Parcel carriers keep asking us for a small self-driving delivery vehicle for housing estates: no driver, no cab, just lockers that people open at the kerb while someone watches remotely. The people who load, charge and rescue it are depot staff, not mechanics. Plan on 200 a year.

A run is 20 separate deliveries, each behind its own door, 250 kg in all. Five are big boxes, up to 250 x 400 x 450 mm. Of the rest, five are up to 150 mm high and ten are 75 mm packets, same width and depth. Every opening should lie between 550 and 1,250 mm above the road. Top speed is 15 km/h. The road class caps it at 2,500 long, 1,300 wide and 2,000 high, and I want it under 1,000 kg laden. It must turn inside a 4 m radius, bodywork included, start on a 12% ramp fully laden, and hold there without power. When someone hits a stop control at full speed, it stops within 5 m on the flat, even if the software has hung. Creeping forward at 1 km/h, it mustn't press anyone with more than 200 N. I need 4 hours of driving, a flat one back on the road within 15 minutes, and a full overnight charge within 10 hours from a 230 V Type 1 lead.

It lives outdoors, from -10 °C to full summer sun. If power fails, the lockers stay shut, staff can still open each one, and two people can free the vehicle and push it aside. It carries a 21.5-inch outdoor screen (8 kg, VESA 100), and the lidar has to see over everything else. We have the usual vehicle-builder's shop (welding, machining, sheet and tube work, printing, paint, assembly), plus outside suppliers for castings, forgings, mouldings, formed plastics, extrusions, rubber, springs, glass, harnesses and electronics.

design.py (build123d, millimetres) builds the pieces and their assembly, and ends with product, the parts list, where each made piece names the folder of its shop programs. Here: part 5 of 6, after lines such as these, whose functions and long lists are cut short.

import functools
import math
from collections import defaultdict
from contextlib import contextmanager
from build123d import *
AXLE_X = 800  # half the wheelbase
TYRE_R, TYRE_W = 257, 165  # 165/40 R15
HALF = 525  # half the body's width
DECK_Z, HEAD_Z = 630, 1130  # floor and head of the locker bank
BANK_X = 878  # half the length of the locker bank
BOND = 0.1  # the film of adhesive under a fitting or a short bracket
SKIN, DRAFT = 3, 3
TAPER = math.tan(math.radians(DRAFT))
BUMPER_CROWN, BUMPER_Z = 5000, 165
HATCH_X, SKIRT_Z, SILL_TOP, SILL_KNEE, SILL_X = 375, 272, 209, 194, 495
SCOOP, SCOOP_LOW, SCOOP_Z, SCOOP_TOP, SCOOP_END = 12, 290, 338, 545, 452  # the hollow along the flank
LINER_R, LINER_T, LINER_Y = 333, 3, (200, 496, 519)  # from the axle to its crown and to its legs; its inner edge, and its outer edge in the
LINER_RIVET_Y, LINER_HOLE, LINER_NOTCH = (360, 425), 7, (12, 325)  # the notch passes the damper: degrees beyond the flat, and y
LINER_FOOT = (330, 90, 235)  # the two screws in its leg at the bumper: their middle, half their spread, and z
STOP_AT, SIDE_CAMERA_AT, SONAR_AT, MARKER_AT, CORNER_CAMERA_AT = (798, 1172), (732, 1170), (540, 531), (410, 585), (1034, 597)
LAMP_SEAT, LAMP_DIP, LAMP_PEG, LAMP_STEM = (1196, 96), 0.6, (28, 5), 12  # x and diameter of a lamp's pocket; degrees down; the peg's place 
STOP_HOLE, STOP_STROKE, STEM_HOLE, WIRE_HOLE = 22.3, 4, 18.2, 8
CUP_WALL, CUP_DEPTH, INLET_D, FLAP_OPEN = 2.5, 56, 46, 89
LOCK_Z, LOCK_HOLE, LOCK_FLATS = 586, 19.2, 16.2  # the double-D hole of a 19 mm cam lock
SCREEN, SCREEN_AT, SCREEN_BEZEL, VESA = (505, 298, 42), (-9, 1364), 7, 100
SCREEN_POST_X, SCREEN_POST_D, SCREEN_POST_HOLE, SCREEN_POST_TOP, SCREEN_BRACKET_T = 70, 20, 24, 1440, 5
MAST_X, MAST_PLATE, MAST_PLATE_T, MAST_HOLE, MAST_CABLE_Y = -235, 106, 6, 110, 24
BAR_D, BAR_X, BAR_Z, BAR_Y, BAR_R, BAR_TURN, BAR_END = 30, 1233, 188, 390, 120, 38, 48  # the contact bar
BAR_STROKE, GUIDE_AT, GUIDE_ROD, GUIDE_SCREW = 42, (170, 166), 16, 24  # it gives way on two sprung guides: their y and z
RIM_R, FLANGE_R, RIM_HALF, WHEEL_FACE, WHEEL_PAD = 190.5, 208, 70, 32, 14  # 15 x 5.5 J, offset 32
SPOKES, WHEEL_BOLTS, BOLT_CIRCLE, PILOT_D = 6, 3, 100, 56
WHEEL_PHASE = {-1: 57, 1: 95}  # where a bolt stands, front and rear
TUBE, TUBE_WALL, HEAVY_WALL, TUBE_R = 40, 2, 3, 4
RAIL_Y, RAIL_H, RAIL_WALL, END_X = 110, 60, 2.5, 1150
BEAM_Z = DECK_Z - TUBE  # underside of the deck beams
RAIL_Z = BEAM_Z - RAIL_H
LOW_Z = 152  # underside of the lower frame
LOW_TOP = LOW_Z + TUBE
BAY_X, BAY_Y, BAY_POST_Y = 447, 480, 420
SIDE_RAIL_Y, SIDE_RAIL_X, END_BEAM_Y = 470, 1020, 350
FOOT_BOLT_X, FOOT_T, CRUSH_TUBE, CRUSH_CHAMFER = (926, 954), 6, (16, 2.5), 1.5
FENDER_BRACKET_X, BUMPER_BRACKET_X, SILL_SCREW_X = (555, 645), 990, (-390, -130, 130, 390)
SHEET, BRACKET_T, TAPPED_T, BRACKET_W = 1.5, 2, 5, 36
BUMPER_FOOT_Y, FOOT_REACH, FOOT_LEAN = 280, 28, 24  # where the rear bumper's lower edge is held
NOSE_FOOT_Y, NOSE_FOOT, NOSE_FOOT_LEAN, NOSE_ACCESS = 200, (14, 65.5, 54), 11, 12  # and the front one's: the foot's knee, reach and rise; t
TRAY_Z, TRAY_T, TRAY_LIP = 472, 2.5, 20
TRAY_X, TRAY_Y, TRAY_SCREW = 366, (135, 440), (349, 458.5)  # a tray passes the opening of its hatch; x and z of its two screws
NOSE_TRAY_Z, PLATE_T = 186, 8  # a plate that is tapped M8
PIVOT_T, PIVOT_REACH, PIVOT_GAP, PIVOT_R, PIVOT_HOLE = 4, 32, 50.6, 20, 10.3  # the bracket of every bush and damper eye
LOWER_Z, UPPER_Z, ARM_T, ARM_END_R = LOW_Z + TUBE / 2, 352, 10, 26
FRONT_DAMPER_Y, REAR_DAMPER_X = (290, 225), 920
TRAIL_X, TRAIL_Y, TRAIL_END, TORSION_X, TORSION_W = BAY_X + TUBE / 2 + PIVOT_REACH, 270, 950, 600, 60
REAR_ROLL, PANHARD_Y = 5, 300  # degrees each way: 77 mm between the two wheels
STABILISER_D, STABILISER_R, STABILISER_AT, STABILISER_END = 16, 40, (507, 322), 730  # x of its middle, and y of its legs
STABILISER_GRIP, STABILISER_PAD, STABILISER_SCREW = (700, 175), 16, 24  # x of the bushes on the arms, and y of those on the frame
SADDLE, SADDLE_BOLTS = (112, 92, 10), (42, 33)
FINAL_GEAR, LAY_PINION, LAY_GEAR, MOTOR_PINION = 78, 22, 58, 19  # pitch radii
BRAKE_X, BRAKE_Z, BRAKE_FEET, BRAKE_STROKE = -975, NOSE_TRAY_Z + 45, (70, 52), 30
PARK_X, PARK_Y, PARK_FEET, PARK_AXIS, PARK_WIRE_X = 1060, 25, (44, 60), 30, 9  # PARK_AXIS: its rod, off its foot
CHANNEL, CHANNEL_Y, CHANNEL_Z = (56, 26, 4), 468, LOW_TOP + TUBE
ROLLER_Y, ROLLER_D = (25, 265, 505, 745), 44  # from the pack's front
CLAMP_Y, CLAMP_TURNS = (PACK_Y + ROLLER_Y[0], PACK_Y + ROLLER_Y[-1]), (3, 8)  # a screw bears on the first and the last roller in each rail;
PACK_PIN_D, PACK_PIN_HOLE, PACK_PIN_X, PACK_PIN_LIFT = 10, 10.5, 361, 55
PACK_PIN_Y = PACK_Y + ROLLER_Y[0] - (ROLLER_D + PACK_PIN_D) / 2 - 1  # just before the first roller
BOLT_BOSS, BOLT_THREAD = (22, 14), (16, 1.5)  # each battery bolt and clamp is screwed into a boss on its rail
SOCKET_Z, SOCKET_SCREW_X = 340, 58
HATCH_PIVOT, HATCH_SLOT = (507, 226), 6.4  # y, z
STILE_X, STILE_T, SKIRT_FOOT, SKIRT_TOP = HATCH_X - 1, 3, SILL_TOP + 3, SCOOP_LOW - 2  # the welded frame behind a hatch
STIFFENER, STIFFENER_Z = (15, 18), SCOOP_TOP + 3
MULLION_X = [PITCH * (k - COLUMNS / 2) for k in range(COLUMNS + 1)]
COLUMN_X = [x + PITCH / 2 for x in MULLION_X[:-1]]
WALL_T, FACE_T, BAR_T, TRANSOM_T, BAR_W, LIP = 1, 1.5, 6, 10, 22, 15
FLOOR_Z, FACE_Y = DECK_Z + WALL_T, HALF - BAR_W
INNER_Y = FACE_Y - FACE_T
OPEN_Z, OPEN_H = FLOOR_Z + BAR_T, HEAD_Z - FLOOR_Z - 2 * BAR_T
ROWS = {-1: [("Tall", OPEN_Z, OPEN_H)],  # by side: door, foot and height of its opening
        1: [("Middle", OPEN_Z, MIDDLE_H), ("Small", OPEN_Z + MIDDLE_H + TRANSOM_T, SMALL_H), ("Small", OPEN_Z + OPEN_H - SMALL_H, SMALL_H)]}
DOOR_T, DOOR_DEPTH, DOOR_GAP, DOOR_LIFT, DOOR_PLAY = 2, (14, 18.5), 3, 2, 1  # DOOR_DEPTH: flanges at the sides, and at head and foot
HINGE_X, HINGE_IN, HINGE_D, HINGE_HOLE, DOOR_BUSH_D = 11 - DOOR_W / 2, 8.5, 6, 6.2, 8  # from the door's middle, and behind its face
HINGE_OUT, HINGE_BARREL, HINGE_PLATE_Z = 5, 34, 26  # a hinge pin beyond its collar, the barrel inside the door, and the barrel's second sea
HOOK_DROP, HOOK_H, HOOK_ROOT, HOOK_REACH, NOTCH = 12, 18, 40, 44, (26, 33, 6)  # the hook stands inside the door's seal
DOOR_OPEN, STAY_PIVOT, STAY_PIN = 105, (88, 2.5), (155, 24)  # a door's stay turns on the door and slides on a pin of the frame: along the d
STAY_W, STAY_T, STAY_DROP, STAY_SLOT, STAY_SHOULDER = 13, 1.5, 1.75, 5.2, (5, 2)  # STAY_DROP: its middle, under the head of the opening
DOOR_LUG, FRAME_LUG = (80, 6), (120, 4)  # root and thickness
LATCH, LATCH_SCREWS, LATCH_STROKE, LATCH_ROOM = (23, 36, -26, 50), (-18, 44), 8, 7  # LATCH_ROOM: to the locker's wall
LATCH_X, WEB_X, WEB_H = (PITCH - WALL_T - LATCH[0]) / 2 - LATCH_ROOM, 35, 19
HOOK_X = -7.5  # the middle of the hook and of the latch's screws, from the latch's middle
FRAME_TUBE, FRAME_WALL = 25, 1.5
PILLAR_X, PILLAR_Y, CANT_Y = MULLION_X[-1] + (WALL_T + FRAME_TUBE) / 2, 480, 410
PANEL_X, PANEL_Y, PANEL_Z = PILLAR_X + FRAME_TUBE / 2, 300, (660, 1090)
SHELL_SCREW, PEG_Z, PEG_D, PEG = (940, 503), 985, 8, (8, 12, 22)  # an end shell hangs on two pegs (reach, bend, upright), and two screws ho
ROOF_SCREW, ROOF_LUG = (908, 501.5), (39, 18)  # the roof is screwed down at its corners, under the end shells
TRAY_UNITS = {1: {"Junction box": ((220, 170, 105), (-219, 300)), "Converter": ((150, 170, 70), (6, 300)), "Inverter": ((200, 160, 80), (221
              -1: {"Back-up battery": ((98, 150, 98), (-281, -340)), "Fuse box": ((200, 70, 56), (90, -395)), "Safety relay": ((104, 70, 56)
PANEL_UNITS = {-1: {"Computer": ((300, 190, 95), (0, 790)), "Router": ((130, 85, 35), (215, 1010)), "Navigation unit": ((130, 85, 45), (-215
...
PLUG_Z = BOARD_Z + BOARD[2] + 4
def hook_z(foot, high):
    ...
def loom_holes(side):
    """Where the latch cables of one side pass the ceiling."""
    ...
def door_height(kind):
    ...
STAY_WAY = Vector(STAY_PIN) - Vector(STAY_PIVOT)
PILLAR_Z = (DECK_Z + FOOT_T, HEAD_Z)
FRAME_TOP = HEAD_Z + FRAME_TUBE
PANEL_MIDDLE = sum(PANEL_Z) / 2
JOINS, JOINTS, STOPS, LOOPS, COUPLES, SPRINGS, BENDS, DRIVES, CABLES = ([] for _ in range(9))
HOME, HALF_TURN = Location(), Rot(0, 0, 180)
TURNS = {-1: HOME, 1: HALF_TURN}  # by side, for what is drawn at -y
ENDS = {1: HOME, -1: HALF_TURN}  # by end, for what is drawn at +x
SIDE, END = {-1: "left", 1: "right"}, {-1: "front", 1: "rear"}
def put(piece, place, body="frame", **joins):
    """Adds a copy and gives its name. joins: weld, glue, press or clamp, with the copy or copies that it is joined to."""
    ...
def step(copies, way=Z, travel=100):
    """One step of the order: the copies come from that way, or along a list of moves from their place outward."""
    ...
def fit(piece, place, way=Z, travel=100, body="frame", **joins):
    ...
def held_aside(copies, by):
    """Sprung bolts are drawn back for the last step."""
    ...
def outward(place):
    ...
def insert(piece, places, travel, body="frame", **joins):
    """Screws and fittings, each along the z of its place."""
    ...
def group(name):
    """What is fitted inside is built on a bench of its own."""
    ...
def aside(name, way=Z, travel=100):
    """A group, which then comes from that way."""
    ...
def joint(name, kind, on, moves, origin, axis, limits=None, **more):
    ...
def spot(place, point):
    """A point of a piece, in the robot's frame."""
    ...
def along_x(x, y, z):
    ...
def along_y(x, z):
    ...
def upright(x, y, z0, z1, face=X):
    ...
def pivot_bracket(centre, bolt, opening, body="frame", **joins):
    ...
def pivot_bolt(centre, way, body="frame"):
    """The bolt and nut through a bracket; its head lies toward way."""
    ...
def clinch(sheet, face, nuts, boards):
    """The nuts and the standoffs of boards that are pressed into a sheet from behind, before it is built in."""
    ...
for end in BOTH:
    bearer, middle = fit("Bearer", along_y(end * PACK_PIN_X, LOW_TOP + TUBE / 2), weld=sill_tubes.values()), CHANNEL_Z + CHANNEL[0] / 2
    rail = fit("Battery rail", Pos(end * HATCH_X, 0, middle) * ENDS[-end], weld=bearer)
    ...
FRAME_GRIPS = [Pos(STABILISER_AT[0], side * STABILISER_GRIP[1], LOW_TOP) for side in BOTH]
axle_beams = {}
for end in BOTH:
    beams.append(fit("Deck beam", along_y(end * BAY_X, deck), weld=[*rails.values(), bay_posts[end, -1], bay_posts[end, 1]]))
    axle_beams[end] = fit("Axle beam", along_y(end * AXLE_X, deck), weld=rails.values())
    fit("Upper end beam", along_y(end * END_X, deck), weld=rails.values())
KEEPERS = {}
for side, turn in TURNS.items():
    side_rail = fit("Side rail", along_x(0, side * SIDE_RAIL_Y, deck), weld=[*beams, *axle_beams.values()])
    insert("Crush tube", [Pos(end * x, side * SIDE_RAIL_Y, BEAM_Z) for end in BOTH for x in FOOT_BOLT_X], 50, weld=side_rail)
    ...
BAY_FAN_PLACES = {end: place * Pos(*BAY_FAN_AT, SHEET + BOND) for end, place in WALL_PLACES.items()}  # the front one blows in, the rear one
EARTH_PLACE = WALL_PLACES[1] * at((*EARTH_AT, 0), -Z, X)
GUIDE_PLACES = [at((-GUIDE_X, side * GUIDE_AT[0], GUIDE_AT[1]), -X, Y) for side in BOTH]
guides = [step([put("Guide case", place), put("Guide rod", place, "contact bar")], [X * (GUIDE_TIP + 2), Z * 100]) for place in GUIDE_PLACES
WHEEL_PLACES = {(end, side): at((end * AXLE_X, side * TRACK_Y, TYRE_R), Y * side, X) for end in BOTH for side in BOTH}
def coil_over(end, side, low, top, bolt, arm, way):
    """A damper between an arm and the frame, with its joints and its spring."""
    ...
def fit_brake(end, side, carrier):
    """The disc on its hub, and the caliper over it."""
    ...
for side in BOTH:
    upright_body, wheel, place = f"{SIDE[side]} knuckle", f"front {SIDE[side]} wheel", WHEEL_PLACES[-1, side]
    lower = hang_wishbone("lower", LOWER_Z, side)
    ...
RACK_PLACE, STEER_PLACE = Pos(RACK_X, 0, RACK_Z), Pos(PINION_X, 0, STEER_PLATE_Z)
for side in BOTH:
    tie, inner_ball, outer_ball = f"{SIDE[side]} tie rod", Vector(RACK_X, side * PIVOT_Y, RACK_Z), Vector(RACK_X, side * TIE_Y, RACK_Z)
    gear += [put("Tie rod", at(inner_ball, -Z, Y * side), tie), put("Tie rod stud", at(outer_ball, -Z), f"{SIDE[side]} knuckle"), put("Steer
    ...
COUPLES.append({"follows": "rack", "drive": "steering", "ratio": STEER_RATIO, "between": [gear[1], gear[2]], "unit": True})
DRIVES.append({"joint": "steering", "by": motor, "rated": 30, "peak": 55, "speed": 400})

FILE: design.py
# ---- Brake actuators
BRAKE_PLACE, PARK_PLACE = Pos(BRAKE_X, 0, BRAKE_Z), at((PARK_X, PARK_Y, RAIL_Z - PLATE_T), -Z, X)
with aside("brake unit", Z, 480):
    brake = step([put("Brake actuator", BRAKE_PLACE), put("Brake push rod", BRAKE_PLACE, "brake rod")])
    step([put("Master cylinder", BRAKE_PLACE), put("Brake reservoir", BRAKE_PLACE)], X, 120)
    insert("Screw M8x25", [BRAKE_PLACE * at((10, y, z), X) for y, z in MASTER_SCREWS], 160)
insert("Screw M8x16", [Pos(BRAKE_X + x, y, NOSE_TRAY_Z + FOOT_H) for x, y in corners(*BRAKE_FEET)], 20)
joint("brake", "slide", "frame", "brake rod", BRAKE_PLACE.position, X, (0, BRAKE_STROKE))
DRIVES.append({"joint": "brake", "by": brake, "rated": 1500, "peak": 2500, "speed": 100})
puller = step([put("Parking actuator", PARK_PLACE), put("Parking rod", PARK_PLACE, "parking rod")], -Z, 400)
insert("Screw M8x16", [PARK_PLACE * Pos(x, y, FOOT_H) for x, y in corners(*PARK_FEET)], 20)
joint("parking brake", "slide", "frame", "parking rod", spot(PARK_PLACE, Z * PARK_AXIS), Y, (0, BRAKE_STROKE))
DRIVES.append({"joint": "parking brake", "by": puller, "rated": 1600, "peak": 2500, "speed": 20, "brake": True})

# ---- Rear axle on its trailing arms
AXLE, SWING = Vector(AXLE_X, 0, TYRE_R), "rear axle"
MOTOR_PLACE = Pos(AXLE + MOTOR_AT) * ALONG_Y
NOSE_PLACE, AXLE_GRIPS = at((TRAIL_X, 0, LOWER_Z), Y), [at((STABILISER_GRIP[0], side * STABILISER_AT[1], LOW_TOP), Z, Y * side) for side in BOTH]


def lay_pads(grips, body):
    insert("Stabiliser pad", [place * Pos(0, 0, STABILISER_T) for place in grips], 30, body)


def screw_caps(grips, body):
    insert("Stabiliser cap", [place * Pos(0, 0, STABILISER_T) for place in grips], 40, body)
    insert("Screw M8x16", [place * Pos(way * STABILISER_SCREW, 0, STABILISER_T + FOOT_H) for place in grips for way in BOTH], 20, body)


lay_pads(FRAME_GRIPS, "frame")
stabiliser = fit("Stabiliser bar", Pos(STABILISER_AT[0], 0, LOW_TOP + STABILISER_T + STABILISER_PAD), [Z * 30, X * 300])
screw_caps(FRAME_GRIPS, "frame")
with aside("rear axle", -Z, 300):
    cross = fit("Torsion tube", along_y(TORSION_X, LOWER_Z), body=SWING)
    nose = fit("Axle nose", Pos(TRAIL_X, 0, LOWER_Z), -X, 50, SWING, weld=cross)
    sleeve = fit("Bush sleeve", NOSE_PLACE, -X, 50, SWING, weld=nose)
    for side, grip in zip(BOTH, AXLE_GRIPS):
        arm = fit("Trailing arm", along_x((TRAIL_START + TRAIL_END) / 2, side * TRAIL_Y, LOWER_Z), Y * side, 50, SWING, weld=cross)
        fit("Axle saddle", Pos(AXLE_X, side * TRAIL_Y, LOW_TOP), Z, 50, SWING, weld=arm)
        stub = fit("Stabiliser stub", Pos(0, side * (TRAIL_Y + (TUBE + STABILISER_STUB) / 2)) * along_y(STABILISER_GRIP[0], LOWER_Z), Y * side, 50, SWING, weld=arm)
        fit("Stabiliser plate", grip, Z, 50, SWING, weld=[arm, stub])
        pivot_bracket((REAR_DAMPER_X, side * TRAIL_Y, LOW_TOP + PIVOT_REACH), Y, Z, SWING, weld=arm)
        if side < 0:
            pivot_bracket(PANHARD_ENDS[0], Z, X, SWING, weld=arm)
    step([put("Nose bush", NOSE_PLACE, SWING, press=sleeve), put("Nose ball", NOSE_PLACE)], Y, 60)
    lay_pads(AXLE_GRIPS, SWING)
    shafts = [put(f"{SIDE[side].title()} half shaft", WHEEL_PLACES[1, side] * Rot(0, 0, WHEEL_PHASE[1]), f"rear {SIDE[side]} wheel") for side in BOTH]
    gears = [put("Differential", Pos(AXLE) * ALONG_Y, "differential"), put("Layshaft", Pos(AXLE + LAY_AT) * ALONG_Y, "layshaft"), put("Motor rotor", MOTOR_PLACE, "motor rotor")]
    stator = put("Motor stator", MOTOR_PLACE, SWING)
    bearings = [put("Axle bearing", Pos(AXLE + Y * y) * ALONG_Y, SWING) for y in AXLE_BEARING_Y] + [put("Gear bearing", Pos(AXLE + centre + Y * y) * ALONG_Y, SWING) for centre, y in GEAR_BEARINGS]
    holding = [put("Motor brake", MOTOR_PLACE, SWING), put("Motor brake disc", MOTOR_PLACE, "motor rotor")]
    step([put("Axle housing", Pos(AXLE), SWING), put("Motor case", MOTOR_PLACE, SWING), stator, *holding, *bearings, *shafts, *gears], Z, 200)
    insert("Bolt M10x20", [Pos(AXLE_X + x, side * TRAIL_Y + y, LOW_TOP + 2 * SADDLE[2]) for side in BOTH for x, y in corners(*SADDLE_BOLTS)], 25, SWING)
    for side in BOTH:
        fit_brake(1, side, SWING)
pivot_bolt(NOSE_PLACE.position, Y)
joint("rear spring", "ball", "frame", SWING, NOSE_PLACE.position, Z, range={"tilt": [-REAR_SWING, REAR_SWING], "lean": [-REAR_ROLL, REAR_ROLL]}, holds_by="load")  # tilt is rebound and bump, lean is roll
screw_caps(AXLE_GRIPS, SWING)
SPRINGS.append({"copy": stabiliser, "from": ["frame", list(spot(FRAME_GRIPS[0], Z * (STABILISER_T + STABILISER_PAD)))], "to": [SWING, list(spot(AXLE_GRIPS[0], Z * (STABILISER_T + STABILISER_PAD)))]})
for side in BOTH:
    (low_x, low_z), (top_x, top_z) = DAMPER_ENDS[1][:2]
    ends = coil_over(1, side, Vector(low_x, side * TRAIL_Y, low_z), Vector(top_x, side * TRAIL_Y, top_z), Y * side, SWING, [X * 120, Y * side * 400])
    joint(f"rear {SIDE[side]} wheel", "hinge", SWING, f"rear {SIDE[side]} wheel", WHEEL_PLACES[1, side].position, -Y)
STOPS += [{"joint": "rear spring.tilt", "at": k * REAR_SWING, "between": ends} for k in BOTH]
link = at(PANHARD_ENDS[0], PANHARD_ENDS[1] - PANHARD_ENDS[0], Z)
step([put("Panhard rod", link, "panhard rod"), *[put("Panhard ball", Pos(eye), body) for eye, body in zip(PANHARD_ENDS, (SWING, "frame"))]], [Y * 45, X * -45, Z * -200])
for eye, body in zip(PANHARD_ENDS, (SWING, "frame")):
    pivot_bolt(eye, -Z, body)
joint("panhard rod", "ball", "frame", "panhard rod", PANHARD_ENDS[1], -outward(link))
LOOPS.append({"between": ["panhard rod", SWING], "type": "ball", "at": list(PANHARD_ENDS[0]), "axis": list(Z)})
for name, body, centre in (("traction", "differential", Vector()), ("layshaft", "layshaft", LAY_AT), ("motor rotor", "motor rotor", MOTOR_AT)):
    joint(name, "hinge", SWING, body, AXLE + centre + Y * DIFFERENTIAL_Y, -Y)
# Each rear wheel follows at 1 to 1, as in a straight run; in a bend the differential lets the two differ
COUPLES += [{"follows": f"rear {SIDE[side]} wheel", "drive": "traction", "ratio": 1, "between": [half, gears[0]], "unit": True} for side, half in zip(BOTH, shafts)]
COUPLES += [{"follows": "layshaft", "drive": "traction", "ratio": -FINAL_GEAR / LAY_PINION, "between": [gears[1], gears[0]], "unit": True},
            {"follows": "motor rotor", "drive": "layshaft", "ratio": -LAY_GEAR / MOTOR_PINION, "between": [gears[2], gears[1]], "unit": True}]
# 23 and 60 N m at the motor, 15 km/h. Without power its spring brake gives 32 N m x 10.8 / 0.257 m = 1345 N at the tyres: it holds the laden robot on 15%.
# It stops it only if the service brake has failed, at 1.5 m/s2.
DRIVES.append({"joint": "traction", "by": [stator, gears[2]], "rated": 236, "peak": 616, "speed": 930, "brake": True})

# ---- Electrical units and boards
TRAY_PLACE, PANEL_PLACES = Pos(0, 0, TRAY_Z), {end: at((end * (PANEL_X + TRAY_T), 0, 0), X * end, Y * end) for end in BOTH}  # x across, y up
UNIT_PLACES = {name: TRAY_PLACE * Pos(x, y) * TURNS[side] for side in BOTH for name, (_, (x, y)) in TRAY_UNITS[side].items()}
UNIT_PLACES |= {name: PANEL_PLACES[end] * Pos(y, z) * HALF_TURN for end in BOTH for name, (_, (y, z)) in PANEL_UNITS[end].items()}
CONTROLLER_PLACE, LOCK_BOARD_PLACES = TRAY_PLACE * Pos(CONTROLLER_AT), {side: PANEL_PLACES[1] * Pos(place) for side, place in zip(BOTH, PANEL_BOARDS[1])}


def mount_unit(name):
    place = UNIT_PLACES[name]
    parts = step([put(name, place)] + [put("Recovery handle", place * Pos(RECOVERY_HANDLE), "brake release") for _ in range(name == "Recovery box")], outward(place), 120)
    if parts[1:]:
        joint("brake release", "slide", "frame", "brake release", spot(place, RECOVERY_HANDLE), outward(place), (0, RECOVERY_STROKE), holds_by=parts)
    insert("Screw M5x10", [UNIT_PLACES[name] * Pos(x, y, UNIT_FOOT) for x, y in unit_holes(UNIT_SIZES[name])], 15)


def mount_board(piece, place, sheet):
    """A board, shut in between its sheet and its cover."""
    out = outward(place)
    gasket = fit("Cover gasket", place, out, 30, glue=sheet)
    fit(piece, place * Pos(0, 0, BOARD_Z), out, 30)
    insert("Screw M3x6", [place * Pos(x, y, BOARD_Z + BOARD[2]) for x, y in BOARD_SCREWS], 10)
    insert("Cable entry", [place * Pos(0, edge * (COVER[1] - COVER_WALL) / 2) for edge in BOTH], 40, glue=gasket)
    fit("Controller cover", place, out, 60)
    insert("Screw M5x12", [place * Pos(x, y, COVER_EAR[1]) for x, y in COVER_SCREWS], 15)


# ---- Trays
for side in BOTH:
    with aside(f"{SIDE[side]} tray", Y * side, 550):
        sheet = fit("Power tray" if side > 0 else "Control tray", TRAY_PLACE)
        clinch(sheet, TRAY_PLACE, TRAY_NUTS[side] + TAIL_SCREWS[side], TRAY_BOARDS[side])
        for name in TRAY_UNITS[side]:
            mount_unit(name)
        if side < 0:
            mount_board("Controller board", CONTROLLER_PLACE, sheet)
    insert("Screw M5x12", [at((end * TRAY_SCREW[0], side * (TRAY_Y[1] + TRAY_T), TRAY_SCREW[1]), Y * side) for end in BOTH], 20)
    insert("Button screw", [TRAY_PLACE * Pos(x, y) for x, y in TAIL_SCREWS[side]], 15)

# ---- The locker body, welded and fitted out on a bench. Its sheets are spot-welded through their lips, and their seams sealed
LOCKERS = []  # side, row, column, the place of the latch, its bolt


def stay_place(side, row, column, point):
    """A point beside a door's hinge, level with its stay."""
    _, foot, high = ROWS[side][row]
    return TURNS[side] * Pos(column + HINGE_X, HINGE_IN - HALF, foot + high - WEB_H - STAY_DROP) * Pos(point)


def ducted_wall(piece, place, side, column, way, travel, welds):
    """A wall, with the duct of the column whose latches lie beside it."""
    with aside(f"{SIDE[side]} wall {COLUMN_X.index(column) + 1}", way, travel):
        wall = fit(piece, place, weld=welds)
        fit(f"{SIDE[side].title()} duct", TURNS[side] * Pos(column, 0), X * side, 30, weld=wall)
    return wall

with aside("locker body", Z, 100):
    floor = fit("Locker floor", Pos(0, 0, DECK_Z))
    spine = fit("Locker spine", Pos(0, 0, FLOOR_Z), weld=floor)
    end_walls = {1: ducted_wall("End wall", HALF_TURN * Pos(MULLION_X[0], 0, FLOOR_Z), -1, COLUMN_X[-1], X, 50, [floor, spine])}
    walls = {-1: [ducted_wall("Divider", Pos(edge, 0, FLOOR_Z), -1, x, -Y, 520, [floor, spine]) for x, edge in zip(COLUMN_X, MULLION_X[1:-1])], 1: [end_walls[1]]}
    for x, edge in zip(COLUMN_X, MULLION_X[1:]):  # the right side is stacked from the rear, column by column
        shelves = [fit("Shelf", HALF_TURN * Pos(x, 0, foot), -X, 100, weld=walls[1][-1]) for _, foot, _ in ROWS[1][1:]]
        piece, place = ("Divider", HALF_TURN * Pos(edge, 0, FLOOR_Z)) if edge < MULLION_X[-1] else ("End wall", Pos(-edge, 0, FLOOR_Z))
        walls[1].append(ducted_wall(piece, place, 1, x, -X, 100, [floor, spine, *shelves]))
    end_walls[-1] = walls[1][-1]
    ceiling = fit("Locker ceiling", Pos(0, 0, HEAD_Z - WALL_T), weld=[spine, *walls[-1], *walls[1]])
    walls[-1] += end_walls.values()
    for side, turn in TURNS.items():
        out, y = Y * side, BAR_W / 2 - HALF
        with aside(f"{SIDE[side]} face", out, 50):  # its bars are welded on while it lies clamped flat
            face = fit(f"{SIDE[side].title()} face frame", turn * at((0, -INNER_Y, 0), -Y, X), weld=[floor, *walls[side]])
            low_bar = fit("Long bar", turn * Pos(0, y, FLOOR_Z), out, 50, weld=face)
            mullions = [fit("Mullion", turn * at((x + BAR_T / 2, y, OPEN_Z + OPEN_H / 2), -X, Z), out, 50, weld=[face, low_bar]) for x in MULLION_X]
            for _, foot, _ in ROWS[side][1:]:
                for k, x in enumerate(COLUMN_X):
                    fit("Transom", turn * Pos(x, y, foot - TRANSOM_T), out, 50, weld=mullions[k:k + 2])
            fit("Long bar", turn * Pos(0, y, HEAD_Z - BAR_T), out, 50, weld=[face, *mullions])
            step([put("Frame lug", stay_place(side, row, x, STAY_PIN) * Pos(0, 0, STAY_SHOULDER[1] / 2), weld=face) for row in range(len(ROWS[side])) for x in COLUMN_X], -out, 30)
    bows, panels = [], {}
    for end in BOTH:
        out, x = X * end, end * PILLAR_X
        pillars = [fit("Pillar", upright(x, side * PILLAR_Y, *PILLAR_Z), out, 50, weld=end_walls[end]) for side in BOTH]
        for side, pillar in zip(BOTH, pillars):
            fit("Pillar foot", at((0, side * SIDE_RAIL_Y, DECK_Z + FOOT_T / 2), Z * end * side, out), out, 100, weld=pillar)
            fit("Roof lug", ENDS[end] * Pos(ROOF_SCREW[0], side * end * ROOF_SCREW[1], HEAD_Z - TAPPED_T), out, 50, weld=pillar)
            fit("Shell peg", ENDS[end] * Pos(PANEL_X, side * end * PILLAR_Y, PEG_Z), out, 50, weld=pillar)
        end_rails = [fit("End rail", along_y(x, z), out, 50, weld=pillars) for z in PANEL_Z]
        bows.append(fit("End bow", along_y(x, HEAD_Z + FRAME_TUBE / 2), weld=pillars))
        with aside(f"{END[end]} panel", out, 50):
            panels[end] = fit("Computer panel" if end < 0 else "Lock panel", PANEL_PLACES[end] * Pos(0, PANEL_MIDDLE, -TRAY_T), weld=end_rails)
            clinch(panels[end], PANEL_PLACES[end], PANEL_NUTS[end], PANEL_BOARDS[end])
    cants = [fit("Cant rail", along_x(0, side * CANT_Y, HEAD_Z + FRAME_TUBE / 2), weld=[*bows, ceiling]) for side in BOTH]
    insert("Roof bow", ENDS.values(), 50, weld=cants)
    mast_bow = fit("Mast bow", along_y(MAST_X, HEAD_Z + FRAME_TUBE / 2), weld=cants)
    mast = fit("Mast", upright(MAST_X, 0, FRAME_TOP, MAST_TOP - MAST_PLATE_T), weld=mast_bow)
    fit("Mast plate", Pos(MAST_X, 0, MAST_TOP - MAST_PLATE_T), weld=mast)
    for x, y in SCREEN_POSTS:
        fit("Screen post", Pos(x, y, FRAME_TOP), weld=cants[0])

    for side, turn in TURNS.items():
        for row, (kind, foot, high) in enumerate(ROWS[side]):
            for k, x in enumerate(COLUMN_X):
                name, latch = f"latch {len(LOCKERS) + 1}", turn * Pos(x + LATCH_X, -INNER_Y, hook_z(foot, high))
                parts = step([put("Latch", latch), put("Latch bolt", latch, name)], [X * side * 80, Y * side * 100])
                insert("Screw M4x10", [latch * at((HOOK_X, -FACE_T, dz), -Y) for dz in LATCH_SCREWS], 15)
                joint(name, "slide", "frame", name, latch.position, Z, (0, LATCH_STROKE))
                DRIVES.append({"joint": name, "by": parts, "rated": 80, "peak": 120, "speed": 16})
                LOCKERS.append((side, row, k, latch, parts[1]))
        insert("Grommet", [Pos(x, y, HEAD_Z) for x, y in loom_holes(side)], 30, snap=ceiling)
    for name in (*PANEL_UNITS[-1], *PANEL_UNITS[1]):
        mount_unit(name)
    for place in LOCK_BOARD_PLACES.values():
        mount_board("Lock board", place, panels[1])
feet = [(end * x, side * SIDE_RAIL_Y) for end in BOTH for side in BOTH for x in FOOT_BOLT_X]
for x, y in feet:
    fit("Bolt M10x60", Pos(x, y, DECK_Z + FOOT_T), [Z * 65, X * math.copysign(100, x)])
insert("Nut M10", [at((x, y, BEAM_Z), -Z) for x, y in feet], 20)

# ---- Battery and hatches
fit("Battery socket", at((0, SOCKET_Y, SOCKET_Z), -Y, X), -Y, 1000)
insert("Screw M5x12", [at((end * SOCKET_SCREW_X, SOCKET_Y + PIVOT_T, SOCKET_Z), Y) for end in BOTH], 15)
battery_pins, battery_clamps = {}, {}
for end in BOTH:
    name, seat = f"{END[end]} battery bolt", Pos(end * PACK_PIN_X, PACK_PIN_Y, CHANNEL_Z + CHANNEL[0] + BOLT_BOSS[1])
    case, battery_pins[name] = step([put("Battery bolt case", seat), put("Battery bolt pin", seat, name)], [Z * 75, Y * -150])
    joint(name, "slide", "frame", name, seat.position, Z, (0, PACK_PIN_LIFT), holds_by=[case, battery_pins[name]])
pack = fit("Battery pack", HOME, -Y, 980, "battery")
held_aside(battery_pins.values(), Z * PACK_PIN_LIFT)
for end in BOTH:
    for side, y in zip(BOTH, CLAMP_Y):
        name, seat = f"{END[end]} {SIDE[side]} battery clamp", Pos(end * PACK_PIN_X, y, CHANNEL_Z + CHANNEL[2] + ROLLER_D)
        battery_clamps[name] = fit("Battery clamp", seat, Z, 25, name)
        joint(name, "screw", "frame", name, seat.position, Z, (0, 360 * CLAMP_TURNS[1]), pitch=BOLT_THREAD[1], comes_out=True)
        STOPS.append({"joint": name, "at": 0, "between": [battery_clamps[name], pack]})
SILL_EDGE = Vector(SILL_Y - HATCH_PIVOT[0], HATCH_PIVOT[1] - SILL_TOP)
HATCH_OPEN = round(math.degrees(math.atan2(SILL_EDGE.Y, SILL_EDGE.X) + math.acos((TAPED_Y - HATCH_PIVOT[0]) / SILL_EDGE.length)), 1)  # its skirt lies on the sill's edge
joint("battery", "slide", "frame", "battery", (0, 0, SOCKET_Z), -Y, (0, 900), comes_out=True, holds_by=[battery_pins["rear battery bolt"], pack],
      after={"left hatch lock": 90, "left hatch": HATCH_OPEN, **dict.fromkeys(battery_clamps, 360 * CLAMP_TURNS[0]), **dict.fromkeys(battery_pins, PACK_PIN_LIFT)})  # it rolls out onto a trolley
STOPS.append({"joint": "battery", "at": 0, "between": [pack, rail_stop]})

SKIRTS = {}
for side, turn in TURNS.items():
    name, out, lock = f"{SIDE[side]} hatch", Y * side, turn * at((0, -HALF, LOCK_Z), -Y, X)
    buffers = [fit("Hatch buffer", turn * at((k * BUFFER_X, -KEEPER_Y, KEEPER_Z[0] + 8), Y), out, 20, glue=KEEPERS[side]) for k in BOTH]
    with aside(name, [-Z * 16, out * 80]):
        panel = fit("Hatch", turn, body=name)
        tapes = [fit("Hatch tape", turn * at((0, -TAPED_Y, z), -Y, X), -out, 40, name, glue=panel) for z in (SKIRT_Z + 8, SCOOP_TOP + 14)]
        with aside(name + " frame", -out, 40):
            SKIRTS[side] = fit("Hatch skirt", turn * at((0, SHEET - TAPED_Y, (SKIRT_FOOT + SKIRT_TOP) / 2), -Y, X), body=name, glue=tapes[0])
            stiles = [fit("Hatch stile", turn * Pos(end * (STILE_X - STILE_T / 2), 0), -out, 40, name, weld=SKIRTS[side]) for end in BOTH]
            fit("Hatch stiffener", turn * Pos(0, -TAPED_Y, STIFFENER_Z), Z, 40, name, glue=tapes[1], weld=stiles)
        lock_parts = step([put("Lock barrel", lock, name), put("Lock plug", lock, name + " lock")], out, 40)
        fit("Lock nut", lock * Pos(0, 0, -SKIN - 3), -out, 30, name)
        cam = fit("Lock cam", lock, -out, 30, name + " lock")
        insert("Screw M4x10", [lock * at((0, 0, -16.2), -Z)], 20, name + " lock")
    insert("Pivot screw", [at((end * (HATCH_X + PLATE_T), side * HATCH_PIVOT[0], HATCH_PIVOT[1]), X * end) for end in BOTH], 15)
    joint(name + " lock", "hinge", name, name + " lock", lock.position, out, (0, 90), holds_by=lock_parts)
    joint(name, "hinge", "frame", name, (0, side * HATCH_PIVOT[0], HATCH_PIVOT[1]), X * -side, (0, HATCH_OPEN), after={name + " lock": 90}, holds_by=[cam, KEEPERS[side]])
    STOPS.append({"joint": name, "at": 0, "between": [panel, buffers[0]]})


# ---- Liners, bumpers, sills and fenders
def seal_in(piece, places, skin):
    """Fittings that are set in a skin with adhesive sealant."""
    return insert(piece, places, 30, glue=skin)


def under_rail(x, y):
    return at((x, y, BEAM_Z - BRACKET_T), -Z)


LINER_PLACES, liners = {(end, side): at((end * AXLE_X, 0, TYRE_R), Y * side, X * -side) for end in BOTH for side in BOTH}, {}
for end in BOTH:
    for side in BOTH:
        liners[end, side] = fit("Arch liner" if end != side else "Opposite arch liner", LINER_PLACES[end, side], Y * side, 350)
        insert("Push rivet", [at((end * AXLE_X, side * y, BEAM_Z - LINER_T), -Z) for y in LINER_RIVET_Y], 20, snap=axle_beams[end])
        insert("Tapping screw", [at((end * (AXLE_X - LINER_R + LINER_T), side * BAY_POST_Y, TYRE_R), X * end)], 20)
        insert("Tapping screw", [at((end * (AXLE_X + LINER_R - LINER_T), side * y, LINER_FOOT[2]), X * -end) for y in LINER_FOOT_Y], 20)

for end, turn in ENDS.items():
    with aside(f"{END[end]} bumper", X * end, 450):
        shell = fit(f"{END[end].title()} bumper", turn)
        for side in BOTH:
            if end > 0:
                place = Pos(END_X, side * BUMPER_FOOT_Y, LOW_Z - BRACKET_T) * Rot(0, 0, 90 + side * math.degrees(BUMPER_FOOT_Y / BUMPER_CROWN)) * Pos(0, -FOOT_REACH)
                fit("Bumper foot", place, -X, 150, glue=shell)
            else:
                place = turn * Pos(END_X, side * NOSE_FOOT_Y, LOW_TOP) * Rot(0, 0, side * math.degrees(NOSE_FOOT_Y / BUMPER_CROWN))
                with aside(f"{SIDE[-side]} nose foot", X, 150):
                    insert("Clinch nut", [place * Pos(0, 0, BRACKET_T)], 10, press=fit("Nose foot", place, glue=shell))
            place = turn * Pos(BUMPER_BRACKET_X, side * SIDE_RAIL_Y, BEAM_Z - BRACKET_T) * Rot(0, 0, 90 + side * (90 - DRAFT)) * Pos(0, -BUMPER_REACH)
            fit("Bumper bracket", place, Y * -side * end, 80, glue=shell)
        seal_in("Head lamp" if end < 0 else "Tail lamp", [turn * p for p in LAMP_PLACES], shell)
        seal_in("Sonar", [turn * p for p in END_SONAR_PLACES], shell)
        for place in [turn * p for p in CORNER_CAMERA_PLACES] * (end < 0):
            step([put("Corner camera", place * Rot(0, 0, 180), glue=shell), put("Corner camera lens", place * Rot(0, 0, 180) * Pos(8, 0, 13))], outward(place), 30)
    insert("Tapping screw", [under_rail(end * BUMPER_BRACKET_X, side * SIDE_RAIL_Y) for side in BOTH], 20)
insert("Tapping screw", [at((END_X, side * BUMPER_FOOT_Y, LOW_Z - BRACKET_T), -Z) for side in BOTH], 20)
insert("Screw M5x10", [at((-END_X, side * NOSE_FOOT_Y, LOW_TOP - TUBE_WALL), -Z) for side in BOTH], 55)

with aside("contact bar", -X, 100):
    front, body = ENDS[-1], "contact bar"
    bar = fit("Contact bar", front * Pos(0, 0, BAR_Z), body=body)
    for side in BOTH:
        fit("Bar stay", at((-STAY_X, side * GUIDE_AT[0], GUIDE_AT[1]), -X, Z), X, 30, body, weld=bar)
    for side in BOTH:
        insert("Bar plug", [front * at((BAR_TIP.X, side * BAR_TIP.Y, BAR_Z), (-sin(BAR_TURN), side * cos(BAR_TURN), 0))], 25, body, press=bar)
    fit("Contact strip", front * Pos(0, 0, BAR_Z), -X, 30, body, glue=bar)
insert("Screw M8x16", [place * Pos(0, 0, GUIDE_TIP + STAY[2]) for place in GUIDE_PLACES], 20, "contact bar")
joint("contact bar", "slide", "frame", "contact bar", GUIDE_PLACES[0].position, X, (0, BAR_STROKE), holds_by="load")  # the guides' springs hold it out
STOPS += [{"joint": "contact bar", "at": travel, "between": guides[0]} for travel in (0, BAR_STROKE)]

inlet = fit("Charging inlet", INLET_PLACE, -Y, 80)
insert("Button screw", [INLET_PLACE * Pos(x, y, INLET_FLANGE[1]) for x, y in corners(INLET_SCREWS, INLET_SCREWS)], 20)
fit("Inlet gasket", INLET_PLACE * Pos(0, 0, INLET_FLANGE[1]), -Y, 60, glue=inlet)
for side, turn in TURNS.items():
    sill = fit("Sill", turn, Y * side, 100)
    STOPS.append({"joint": f"{SIDE[side]} hatch", "at": HATCH_OPEN, "between": [SKIRTS[side], sill]})
    insert("Tapping screw", [at((x, side * BAY_Y, LOW_Z - SHEET), -Z) for x in SILL_SCREW_X], 20)
    for end in BOTH:
        out = Y * side
        with aside(f"{SIDE[side]} {END[end]} fender", out, 120):
            panel = fit(f"{SIDE[side].title()} {END[end]} fender", turn, glue=sill)
            for x in FENDER_BRACKET_X:
                fit("Fender bracket", Pos(end * x, side * SILL_Y, BEAM_Z - BRACKET_T) * turn, -out, 40, glue=panel)
            seal_in("Sonar", [at((end * SONAR_AT[0], side * (HALF + BOND), SONAR_AT[1]), out)], panel)
            if end < 0:
                place = at((-MARKER_AT[0], side * (HALF + BOND), MARKER_AT[1]), out)
                step([put("Marker lamp", place, glue=panel), put("Marker grommet", place)], out, 30)
            elif side < 0:
                with aside("inlet cup", Y, 60):
                    cup = fit("Inlet cup", FLAP_PLACE, glue=panel)
                    seat = FLAP_PLACE * Pos(PUSH_LATCH_AT)
                    catch = step([put("Push latch barrel", seat, press=cup), put("Push latch plunger", seat, "flap latch")], out, 50)
                    with aside("charging flap", out, 70):
                        flap = fit("Charging flap", FLAP_PLACE, body="charging flap")
                        strike = fit("Push latch strike", seat, -out, 20, "charging flap", glue=flap)
                    fit("Flap pin", FLAP_PLACE * at(FLAP_HINGE, X), X, 50, press=cup)
                joint("charging flap", "hinge", "frame", "charging flap", spot(FLAP_PLACE, FLAP_HINGE), -X, (0, FLAP_OPEN), holds_by="hand")  # shut, the latch's magnet holds it, and a press of 2 mm lets it go
                joint("flap latch", "slide", "frame", "flap latch", seat.position, out, (0, PUSH_LATCH_TRAVEL), holds_by=catch, after={"charging flap": 30})
                STOPS += [{"joint": "charging flap", "at": 0, "between": [strike, catch[1]]}, {"joint": "charging flap", "at": FLAP_OPEN, "between": [flap, panel]}]
        insert("Tapping screw", [under_rail(end * x, side * SIDE_RAIL_Y) for x in FENDER_BRACKET_X], 20)
for (end, side), place in LINER_PLACES.items():
    insert("Liner plug", [place * on_liner(-end * side * angle, SIDE_RAIL_Y) for angle in LINER_PLUG_ANGLES], 20, snap=liners[end, side])

# ---- Doors
doors, stays = defaultdict(list), []
for number, (side, row, k, _, bolt) in enumerate(LOCKERS, 1):
    (kind, foot, _), name = ROWS[side][row], f"door {number}"
    half = door_height(kind) / 2
    place = TURNS[side] * Pos(COLUMN_X[k], -HALF, foot + DOOR_LIFT + half)
    pivot, pin = (stay_place(side, row, COLUMN_X[k], point) for point in (STAY_PIVOT, STAY_PIN))
    with group(name):
        pan = fit(f"{kind} door", place, body=name)
        hook = fit("Door hook", place * Pos(LATCH_X + HOOK_X, 0, -HOOK_DROP), Y * -side, 30, name, weld=pan)
        plates = [fit("Hinge plate", place * Pos(HINGE_X, HINGE_IN, way * (half - HINGE_PLATE_Z)), Y * -side, 30, name, weld=pan) for way in BOTH]
        fit("Door lug", pivot * Pos(0, 0, -STAY_SHOULDER[1] / 2 - DOOR_LUG[1]), Y * -side, 30, name, weld=pan)
        link = fit("Door stay", pivot * Rot(0, 0, X.get_angle(STAY_WAY)), Y * -side, 30, name + " stay")
        fit("Stay screw", pivot * Pos(0, 0, -STAY_SHOULDER[1] / 2), [Z * 9, Y * -side * 30], body=name)
        fit(f"{kind} seal", place, Y * -side, 100, name, glue=pan)
        seats = [place * at((HINGE_X, HINGE_IN, way * half), Z * way) for way in BOTH]
        pins = [step([put("Door bush", seat, name, press=[pan, inner]), put("Hinge pin", seat, name)], outward(seat), 40)[1] for seat, inner in zip(seats, plates)]
    doors[side].append(("@" + name, bolt, *pins))
    stays.append((name, link, pin))
    joint(name, "hinge", "frame", name, spot(place, (HINGE_X, HINGE_IN, 0)), -Z, (0, DOOR_OPEN), after={f"latch {number}": LATCH_STROKE}, holds_by=[bolt, hook])
    joint(name + " stay", "hinge", name, name + " stay", pivot.position, Z)
    LOOPS.append({"between": [name + " stay", "frame"], "type": "slot", "at": list(pin.position), "axis": list(Z), "along": list((pin.position - pivot.position).normalized())})
for side in BOTH:
    groups, bolts, *pins = zip(*doors[side])
    step(groups, Y * side, 100)
    held_aside(bolts, Z * LATCH_STROKE)
    for way, copies in zip(BOTH, pins):
        held_aside(copies, Z * -way * (HINGE_OUT + 1))
screws = insert("Stay screw", [pin * at(Z * STAY_SHOULDER[1] / 2, -Z) for *_, pin in stays], 15)  # each with its door open
STOPS += [{"joint": name, "at": DOOR_OPEN, "between": [link, screw]} for (name, link, _), screw in zip(stays, screws)]

# ---- Roof
with aside("roof", Z, 600):
    roof = fit("Roof", HOME)
    for turn in ENDS.values():
        fit("Roof seal", turn, -Z, 250, glue=roof)
    for side, turn in TURNS.items():
        middle = 5 + ROOF_TAPE[1] / 2
        tape = fit("Roof tape", turn * at((0, middle * TAPER - TAPED_Y, HEAD_Z + middle), (0, -cos(DRAFT), sin(DRAFT)), X), Y * -side, 40, glue=roof)
        fit("Cant strip", turn * Pos(0, 0, HEAD_Z), Y * -side, 40, glue=tape)
    for number, place in enumerate(STOP_PLACES, 1):
        name, out = f"stop button {number}", outward(place)
        button = step([put("Stop button body", place), put("Stop button head", place, name), put("Stop button gasket", place)], out, 50)
        joint(name, "slide", "frame", name, place.position, -out, (0, STOP_STROKE), holds_by=button[:2])
        fit("Stop button nut", place * Pos(0, 0, -SKIN - 2 * BOND - 6), -out, 50)
    seal_in("Camera", SIDE_CAMERA_PLACES, roof)
    seal_in("Fin aerial", [FIN_PLACE], roof)
    seal_in("Rod aerial", [AERIAL_PLACE], roof)
    fit("Cable gland", GLAND_PLACE, outward(GLAND_PLACE), 30)
    fit("Gland nut", GLAND_PLACE * Pos(0, 0, -SKIN - 0.5 - 5), -outward(GLAND_PLACE), 30)
    seal_in("Post boot", BOOT_PLACES, roof)
    fit("Sign plate", SIGN_PLACE, -Y, 20, glue=roof)
insert("Screw M5x10", [Pos(x, y, HEAD_Z + SHEET) for x, y in corners(*ROOF_SCREW)], 40)

fit("Lidar pedestal", HOME, Z, 300, glue=roof)
step([put(part, Pos(MAST_X, 0, LIDAR_Z)) for part in ("Lidar", "Lidar cap")], Z, 40)
insert("Screw M4x12", [Pos(MAST_X + x, y, LIDAR_Z + 4) for x, y in LIDAR_SCREWS], 80)

SCREEN_PLACE = at((SCREEN_AT[0], -SCREEN_Y, SCREEN_AT[1]), -Y, X)
with aside("screen", Z, 250):
    step([put("Screen case", SCREEN_PLACE), put("Screen glass", SCREEN_PLACE), put("Screen panel", SCREEN_PLACE * Pos(0, 0, SCREEN[2] - 2))])
    fit("Screen bracket", Pos(SCREEN_AT[0], 0), Y, 30)
    insert("Screw M4x12", [SCREEN_PLACE * at((x, y, -SCREEN_BRACKET_T), -Z) for x, y in corners(VESA / 2, VESA / 2)], 20)
insert("Screw M8x16", [at((x, y, SCREEN_POST_TOP + SCREEN_BRACKET_T)) for x, y in SCREEN_POSTS], 25)

# ---- End shells
POD_CAMERA_PLACES = []
for end, turn in ENDS.items():
    with aside(f"{END[end]} shell", [Z * 22, X * end * 400]):
        shell = fit(f"{END[end].title()} shell", turn)
        fit("Vent fan", turn * END_FAN_PLACE, outward(turn * END_FAN_PLACE), 50, glue=shell)
        for side in BOTH:
            fit("Seam foam", turn * Pos(BANK_X, side * (HALF - SKIN)), X * -end, 20, glue=shell)
            for piece, (x, y), z, reach in (("Shell bracket", SHELL_SCREW, DECK_Z + FOOT_T, SHELL_REACH), ("Shell hanger", (PEG_X, PILLAR_Y), PEG_Z + PEG[1] + 6, HANGER_REACH)):
                fit(piece, turn * Pos(x, side * y, z) * Rot(0, 0, 90 + side * (90 - DRAFT)) * Pos(0, -reach), Y * -side * end, 60, glue=shell)
        seal_in("Shoulder camera", [turn * p for p in SHOULDER_PLACES], shell)
        seal_in("Camera", [turn * END_CAMERA_PLACE], shell)
        if end < 0:
            for place in (turn * p for p in GRILLE_PLACES):
                fit("Grille", place, outward(place), 20, glue=shell)
                fit("Loudspeaker", place * Pos(0, 0, -SKIN - 2 * BOND), -outward(place), 20, glue=shell)
        else:
            seal_in("Tail camera", [TAIL_CAMERA_PLACE], shell)
            place = SERVICE_PLACE * Pos(0, 0, BOND)
            cover = step([put("Service frame", place, glue=shell), put("Service lid", place, "service lid")], outward(place), 30)
            joint("service lid", "slide", "frame", "service lid", place.position, outward(place), (0, 60), comes_out=True, holds_by=cover)
            fit("Lead grommet", LEAD_PLACE, outward(LEAD_PLACE), 20, snap=shell)
            for side in BOTH:
                housing = fit(f"{SIDE[side].title()} pod", HOME, Y * side, 60, glue=shell)
                origin, way = POD_WINDOW.position, outward(POD_WINDOW)
                POD_CAMERA_PLACES.append(at((origin.X, -side * origin.Y, origin.Z), (way.X, -side * way.Y, 0), (-side * way.Y, -way.X, 0)) * Pos(0, 0, BOND))
                seal_in("Pod camera", POD_CAMERA_PLACES[-1:], housing)
    insert("Screw M5x12", [at((end * SHELL_SCREW[0], side * SHELL_SCREW[1], DECK_Z), -Z) for side in BOTH], 20)  # from the wheel arches

# ---- Wheels
for (end, side), place in WHEEL_PLACES.items():
    body, turned_place = f"{END[end]} {SIDE[side]} wheel", place * Rot(0, 0, WHEEL_PHASE[end])
    step([put("Wheel", turned_place, body), put("Tyre", turned_place, body)], Y * side, 200)
    insert("Wheel bolt", [turned_place * Pos(*polar(BOLT_CIRCLE / 2, 360 / WHEEL_BOLTS * k), WHEEL_FACE + WHEEL_PAD) for k in range(WHEEL_BOLTS)], 60, body)


# ======================================================================== Cables, brake hoses and parking cables
# The runs are tied to each beam, post and bow that they pass; ties, plugs and the 350 of slack that let a tray be drawn out are left out

BEND, WIRE_BEND = 3.4, 8.5  # radius of a bend, in diameters; the second for a Bowden cable
TRUNK_Z, HEAVY_Z, CROSS_Z, HOSE_Z = 550, 576, 514, 480.5  # between the main rails; CROSS_Z passes under them
LOOM_Z, CORD_Z, ROOF_Z, AERIAL_Z, LOOP_Z = FRAME_TOP + 8, 1177, 1195, 1205, 1215  # under the roof
ORANGE, SHEATH, RED, YELLOW, GREEN, BRAID = "#f07818 rubber", "black rubber", "#b81818 rubber", "#e8c818 rubber", "#58a828 rubber", "stainless steel"


def lead(start, ways="", *stops):
    """The corners of a run: on from a point or from a run, along each of the ways in turn, as far as its stop."""
    points = [Vector(p) for p in (start if isinstance(start, list) else [start])]
    for way, stop in zip(ways, stops):
        points.append(Vector(*[stop if axis == way else value for axis, value in zip("xyz", points[-1])]))
    return points


def elbow(start, out, on):
    """The corners of a run with one bend, from its two legs."""
    return [start, start + out, start + out + on]


def rounded(points, d, body, bend):
    """Both ends of a run and of each bend in it, with the cable's direction there."""
    points = [p for p, before in zip(points, [None, *points]) if before is None or (p - before).length > 0.01]
    ways = [(b - a).normalized() for a, b in zip(points, points[1:])]
    marks = [(points[0], ways[0])]
    for corner, before, after in zip(points[1:], ways, ways[1:]):
        reach = bend * d * math.tan(math.radians(before.get_angle(after)) / 2)
        if reach > 0.01:
            reach = max(reach, d)
            marks += [(corner - before * reach, before), (corner + after * reach, after)]
    return [[body, [round(v, 2) for v in point], [round(v, 4) for v in way]] for point, way in [*marks, (points[-1], ways[-1])]]

def cable(d, finish, one, other, bodies=None, bend=BEND):
    """A cable from two leads, each laid from its own plug. Between two bodies, it hangs free from the end of one lead to the end of the other."""
    through = rounded(one, d, bodies[0], bend) + rounded(other[::-1], d, bodies[1], bend) if bodies else rounded(one + other[::-1], d, "frame", bend)
    CABLES.append({"d": d, "finish": finish, "through": through})


def socket_of(name, k=0, side=1):
    return spot(UNIT_PLACES[name], socket_at(name, side, k))


def plug_of(board, k, edge=1):
    return spot(board, (plug_x(k), edge * (BOARD[1] / 2 - 1), PLUG_Z))


def stem(place, beside=(0, 0), behind=16, reach=15):
    """The start of a lead, straight out of the back of a fitting."""
    return [spot(place, (*beside, -behind - depth)) for depth in (0, reach)]


def trunk(d, finish, one, other, lane, level=TRUNK_Z):
    """Between two sockets on the trays, by a lane that runs along x."""
    cable(d, finish, lead(one, "yz", lane, level), lead(other, "yz", lane, level))


def laned(mouth, lane, ways="", *stops):
    """From a socket on a tray up into a lane of the trunk, and on."""
    return lead(mouth, "yz" + ways, lane, TRUNK_Z, *stops)


def controller(name):
    return plug_of(CONTROLLER_PLACE, CONTROLLER_PLUGS.index(name))


def lock_board(side, name):
    return plug_of(LOCK_BOARD_PLACES[side], LOCK_BOARD_PLUGS[name], -1)


def fan_lead(place):
    return stem(place, behind=FAN_DEPTH, reach=30)


def fuse(k):
    return socket_of("Fuse box", k)


def relay(k):
    return socket_of("Safety relay", k)


# ---- 72 V and mains
for k, (d, finish) in enumerate([(12, ORANGE), (5, SHEATH), (12, ORANGE)]):  # both poles, and between them the pack's CAN and interlock
    mouth = socket_of("Junction box", k, -1)
    cable(d, finish, lead((-SOCKET_SCREW_X - 8, SOCKET_Y - 10, SOCKET_Z + 12 - 12 * k), "x", mouth.X), lead(mouth, "y", SOCKET_Y + 8))
for k in range(2):
    trunk(12, ORANGE, socket_of("Junction box", 1 + k), socket_of("Inverter", 6 - 2 * k), 160 - 16 * k, HEAVY_Z)
cable(9, ORANGE, lead(socket_of("Junction box"), "y", 168), lead(socket_of("Converter", 3), "y", 168))
mouth = socket_of("Charger", 1)
cable(8, ORANGE, laned(socket_of("Junction box", 3), mouth.Y, "x", mouth.X), [mouth])
inlet, mouth = spot(INLET_PLACE, (INLET_D / 2, 0, INLET_LEAD)), socket_of("Charger", 4)
cable(8, ORANGE, lead(inlet, "xzyzx", 508, 500, -160, 560, mouth.X), lead(mouth, "zy", 616, -160))  # five cores: mains, earth, pilot and proximity
inlet = spot(INLET_PLACE, (-INLET_D / 2, 0, INLET_LEAD))
cable(4, GREEN, lead(inlet, "xzy", 405, 400, EARTH_AT[0]), lead(spot(EARTH_PLACE, (0, -EARTH_LUG[1], 2.6)), "z", 400))  # the protective earth, on a screw of its own
AXLE_LEADS_Z = TRAY_Z + SOCKET_ROWS[0]
for k, (d, finish) in enumerate([(11, ORANGE)] * 3 + [(5, SHEATH)]):  # three phases and the resolver
    terminal, lane = AXLE + MOTOR_AT + TERMINAL_BOX + (36, 27 - 18 * k, -11), 80 - 15 * k
    cable(d, finish, lead(socket_of("Inverter", k), "yx", lane, 360) + lead((440, lane, AXLE_LEADS_Z), "x", 700), lead(terminal, "x", 700), ("frame", SWING))

# ---- 12 V
for k, finish in enumerate((RED, SHEATH)):
    cable(10, finish, lead(socket_of("Converter", k), "y", 120), lead(fuse(3 - 2 * k), "y", -120))
    trunk(8, finish, fuse(2 - 2 * k), socket_of("Back-up battery", 2 * k), -178 - 12 * k, 560)
trunk(6, RED, fuse(5), controller("supply"), -205, 560)
cable(5, RED, lead(fuse(11), "y", -320), lead(relay(1), "y", -320))
steering = [lead(spot(STEER_PLACE, mouth), "z", TRUNK_Z) for mouth in MOTOR_SOCKETS[:3]]
braking = [lead(spot(BRAKE_PLACE, mouth), "z", TRUNK_Z) for mouth in BRAKE_SOCKETS]
parking = [lead(spot(PARK_PLACE, mouth), "xz", 975, TRUNK_Z) for mouth in PARKING_SOCKETS]
for d, source, load in [(7, fuse(6), braking[1]), (8, fuse(8), steering[2]), (7, fuse(10), parking[1])]:
    cable(d, RED, laned(source, load[-1].Y), load)
reserve, stop_line, pressure, level = (spot(BRAKE_PLACE, mouth) for mouth in BRAKE_INPUTS)
cable(7, RED, laned(socket_of("Back-up battery", 3), 56, "xzy", reserve.X, 440, reserve.Y), [reserve])
trunk(5, RED, socket_of("Back-up battery", 1), relay(7), -150, 572)
mouth = socket_of("Computer", 4)
cable(7, RED, laned(fuse(4), -8, "xz", mouth.X, 600), lead(mouth, "z", 660))
mouth = lock_board(-1, "supply")
cable(5, RED, laned(fuse(7), -24, "xzyz", 940, 600, mouth.Y, 700), lead(mouth, "z", 800))
cable(6, RED, *[lead(lock_board(side, "link"), "z", 848) for side in BOTH])

# ---- Fans
fan = fan_lead(BAY_FAN_PLACES[-1])
cable(4, SHEATH, lead(socket_of("Converter", 2), "yzx", 185, fan[-1].Z, fan[-1].X), fan)
fan = fan_lead(BAY_FAN_PLACES[1])
cable(4, SHEATH, lead(fuse(9), "yzx", fan[-1].Y, TRUNK_Z, 330), fan)
for end, mouth in ((-1, socket_of("Computer", 6)), (1, socket_of("Charger"))):
    fan = fan_lead(ENDS[end] * END_FAN_PLACE)
    cable(4, SHEATH, lead(mouth, "zxz", 642, end * 1030, 705), fan)

# ---- The CAN buses, and the lines of the contactor and the brakes
for source, load in [(controller("front CAN"), steering[1]), (socket_of("Inverter", 7), parking[2])]:
    cable(5, SHEATH, laned(source, load[-1].Y), load)
cable(5, SHEATH, steering[0], braking[0])
mouth = socket_of("Computer", 5)
cable(5, SHEATH, lead(braking[2], "x", mouth.X), lead(mouth, "z", 660))
cable(5, SHEATH, lead(parking[0], "z", 624), lead(socket_of("Charger", 2), "zx", 624, parking[0][-1].X))
mouth, far = socket_of("Computer", 3), lock_board(-1, "CAN")
cable(5, SHEATH, lead(mouth, "z", 660) + lead((mouth.X, -32, 600), "zxzyz", TRUNK_Z, 950, 600, far.Y, 700), lead(far, "z", 800))
trunk(5, SHEATH, controller("contactor"), socket_of("Junction box", 4), 36)
trunk(5, SHEATH, controller("battery CAN"), socket_of("Junction box", 5), 27)
trunk(5, SHEATH, controller("inverter"), socket_of("Inverter", 5), 36)
cable(4, SHEATH, lead(spot(BRAKE_PLACE, PRESSURE_PLUG), "xz", -800, 400), lead(pressure, "z", 400))
cable(4, SHEATH, lead(spot(BRAKE_PLACE, LEVEL_PLUG), "z", 372), lead(level, "z", 372))

# ---- From the safety relay
trunk(6, YELLOW, relay(0), controller("safety relay"), -165, 560)
cable(5, YELLOW, laned(relay(4), 9, "xz", stop_line.X, 500), lead(stop_line, "z", 400))
mouth = socket_of("Charger", 3)
cable(5, YELLOW, laned(relay(5), mouth.Y, "x", mouth.X), [mouth])
cable(6, YELLOW, lead(relay(6), "yx", 20, 720), lead(AXLE + MOTOR_AT + BRAKE_PLUG, "zx", 415, 720), ("frame", SWING))
mouth = spot(STEER_PLACE, MOTOR_SOCKETS[3])
cable(5, YELLOW, laned(relay(8), 45, "xz", mouth.X, 505), lead(mouth, "z", 505))
recovery = [spot(UNIT_PLACES["Recovery box"], mouth) for mouth in RECOVERY_SOCKETS]
cable(5, YELLOW, laned(relay(9), recovery[2].Y, "x", recovery[2].X), recovery[2:])

# ---- Lamps and sonars, each end of the robot on one line
def from_flank(end, side, x, z, inward=0):
    """Both leads of a fitting on a fender, the one toward the middle first. They pass under the main rails."""
    return [[Vector(end * (x + beside - shift), side * y, high) for y, high, shift in ((HALF - 16, z, 0), (HALF - 45, z, 0), (350, CROSS_Z, inward))] for beside in (-4, 4)]


def round_rail(start, end, side):
    """From a lamp toward the middle, and outward to pass the end of the main rail."""
    return lead(start, "y", side * 240) + [Vector(end * (END_X + 30), side * 170, start[-1].Z)]


def on_end_of(places, end, side):
    return ENDS[end] * places[side * end > 0]


for end in BOTH:
    lamps = {side: [round_rail(stem(on_end_of(LAMP_PLACES, end, side), (0, up), LAMP_STEM, 19), end, side) for up in (4, -4)] for side in BOTH}
    sonars = {side: [stem(on_end_of(END_SONAR_PLACES, end, side), (0, up)) for up in (4, -4)] for side in BOTH}
    near, far = (from_flank(end, side, *SONAR_AT) for side in BOTH)
    cable(4, SHEATH, laned(controller(f"{END[end]} sonars"), -66, "xz", near[0][0].X, CROSS_Z), near[0])
    cable(4, SHEATH, near[1], far[0])
    cable(4, SHEATH, lead(far[1], "yzxz", 68, TRUNK_Z + 12, sonars[1][0][-1].X, sonars[1][0][-1].Z), sonars[1][0])
    cable(4, SHEATH, sonars[1][1], sonars[-1][1])
    cable(4, SHEATH, lamps[1][1], lamps[-1][1])
    if end > 0:
        cable(4, SHEATH, laned(controller("rear lamps"), -58, "x", lamps[-1][0][-1].X), lamps[-1][0])
    else:
        near, far = (from_flank(end, side, *MARKER_AT, 12) for side in BOTH)
        cable(4, SHEATH, laned(controller("front lamps"), -58, "xz", near[0][-1].X, CROSS_Z), near[0])
        cable(4, SHEATH, near[1], far[0])
        cable(4, SHEATH, lead(far[1], "yzx", 78, TRUNK_Z, lamps[1][0][-1].X), lamps[1][0])

# ---- The stop loop: safety relay, four buttons, safety relay. The contact strip has an input of its own
buttons = [[lead(stem(place, (4 * k, 0), 42, 22), "z", LOOP_Z) for k in BOTH] for place in STOP_PLACES]  # by side, then by end; each has a front and a rear entry
climb = {side: [Vector(-PANEL_X - 14, side * 370, z) for z in (645, LOOP_Z)] for side in BOTH}
cable(5, YELLOW, laned(relay(2), -42, "xzyzx", -1070, CROSS_Z, -142, LOW_Z - 5, -END_X), lead((-BAR_X - 18, -60, BAR_Z - 7.5), "zxy", LOW_Z - 5, 15 - BAR_X, -90), ("frame", "contact bar"))
cable(5, YELLOW, laned(relay(10), 86, "xz", climb[1][0].X, climb[1][0].Z) + climb[1], lead(buttons[2][0], "y", climb[1][1].Y))
cable(5, YELLOW, buttons[2][1], buttons[3][0])
cable(5, YELLOW, buttons[3][1], buttons[1][1])
cable(5, YELLOW, buttons[1][0], buttons[0][1])
cable(5, YELLOW, laned(relay(3), -50, "xz", climb[-1][0].X, climb[-1][0].Z) + climb[-1], lead(buttons[0][0], "y", climb[-1][1].Y))

# ---- Into the computer from below
for side in BOTH:
    index = int(side > 0)
    speaker = stem(ENDS[-1] * GRILLE_PLACES[1 - index], behind=38 + SKIN, reach=60)
    camera = stem(ENDS[-1] * CORNER_CAMERA_PLACES[1 - index], behind=14, reach=40)
    for k, z, device in ((0, 654, lead(socket_of("Navigation unit" if index else "Router"))), (1, 636, speaker), (2, 628, camera)):
        cable(4, SHEATH, lead(socket_of("Computer", 9 - k if index else k), "z", z), lead(device, "z", z))

# ---- Into the computer from above, along the roof
def roof_lane(k, device, d=4, ways="zx", short=0):
    cable(d, SHEATH, lead(socket_of("Computer", k, -1), ways, ROOF_Z, device[-1].X - short, device[-1].Z), device)


for side in BOTH:
    index = int(side > 0)
    lanes = [14, 13, 12, 11, 10] if index else [0, 1, 3, 4, 5]
    roof_lane(lanes[0], lead(stem(ENDS[-1] * SHOULDER_PLACES[1 - index]), "z", ROOF_Z), ways="z")
    for k, place in zip(lanes[1:3], SIDE_CAMERA_PLACES[2 * index:]):
        roof_lane(k, stem(place))
    roof_lane(lanes[3], lead(stem(SHOULDER_PLACES[index]), "z", ROOF_Z))
    roof_lane(lanes[4], stem(POD_CAMERA_PLACES[index], reach=18) + [POD_HOLE_PLACES[index].position], ways="zxz", short=-16)
screen = lead(spot(SCREEN_PLACE, (0, 25, 0)), "y", GLAND_PLACE.position.Y - 45)
roof_lane(2, lead(screen + [spot(GLAND_PLACE, Z * 36), spot(GLAND_PLACE, Z * -30)], "z", ROOF_Z), 7)
roof_lane(6, stem(TAIL_CAMERA_PLACE), ways="zxz", short=30)
roof_lane(8, stem(END_CAMERA_PLACE), ways="zxz", short=95)
roof_lane(9, lead((MAST_X, MAST_CABLE_Y, LIDAR_Z), "z", ROOF_Z + 160) + [Vector(MAST_X, socket_of("Computer", 9, -1).Y, ROOF_Z + 50)], 6)
camera = stem(ENDS[-1] * END_CAMERA_PLACE)
cable(4, SHEATH, lead(socket_of("Computer", 7, -1), "z", camera[-1].Z), camera)
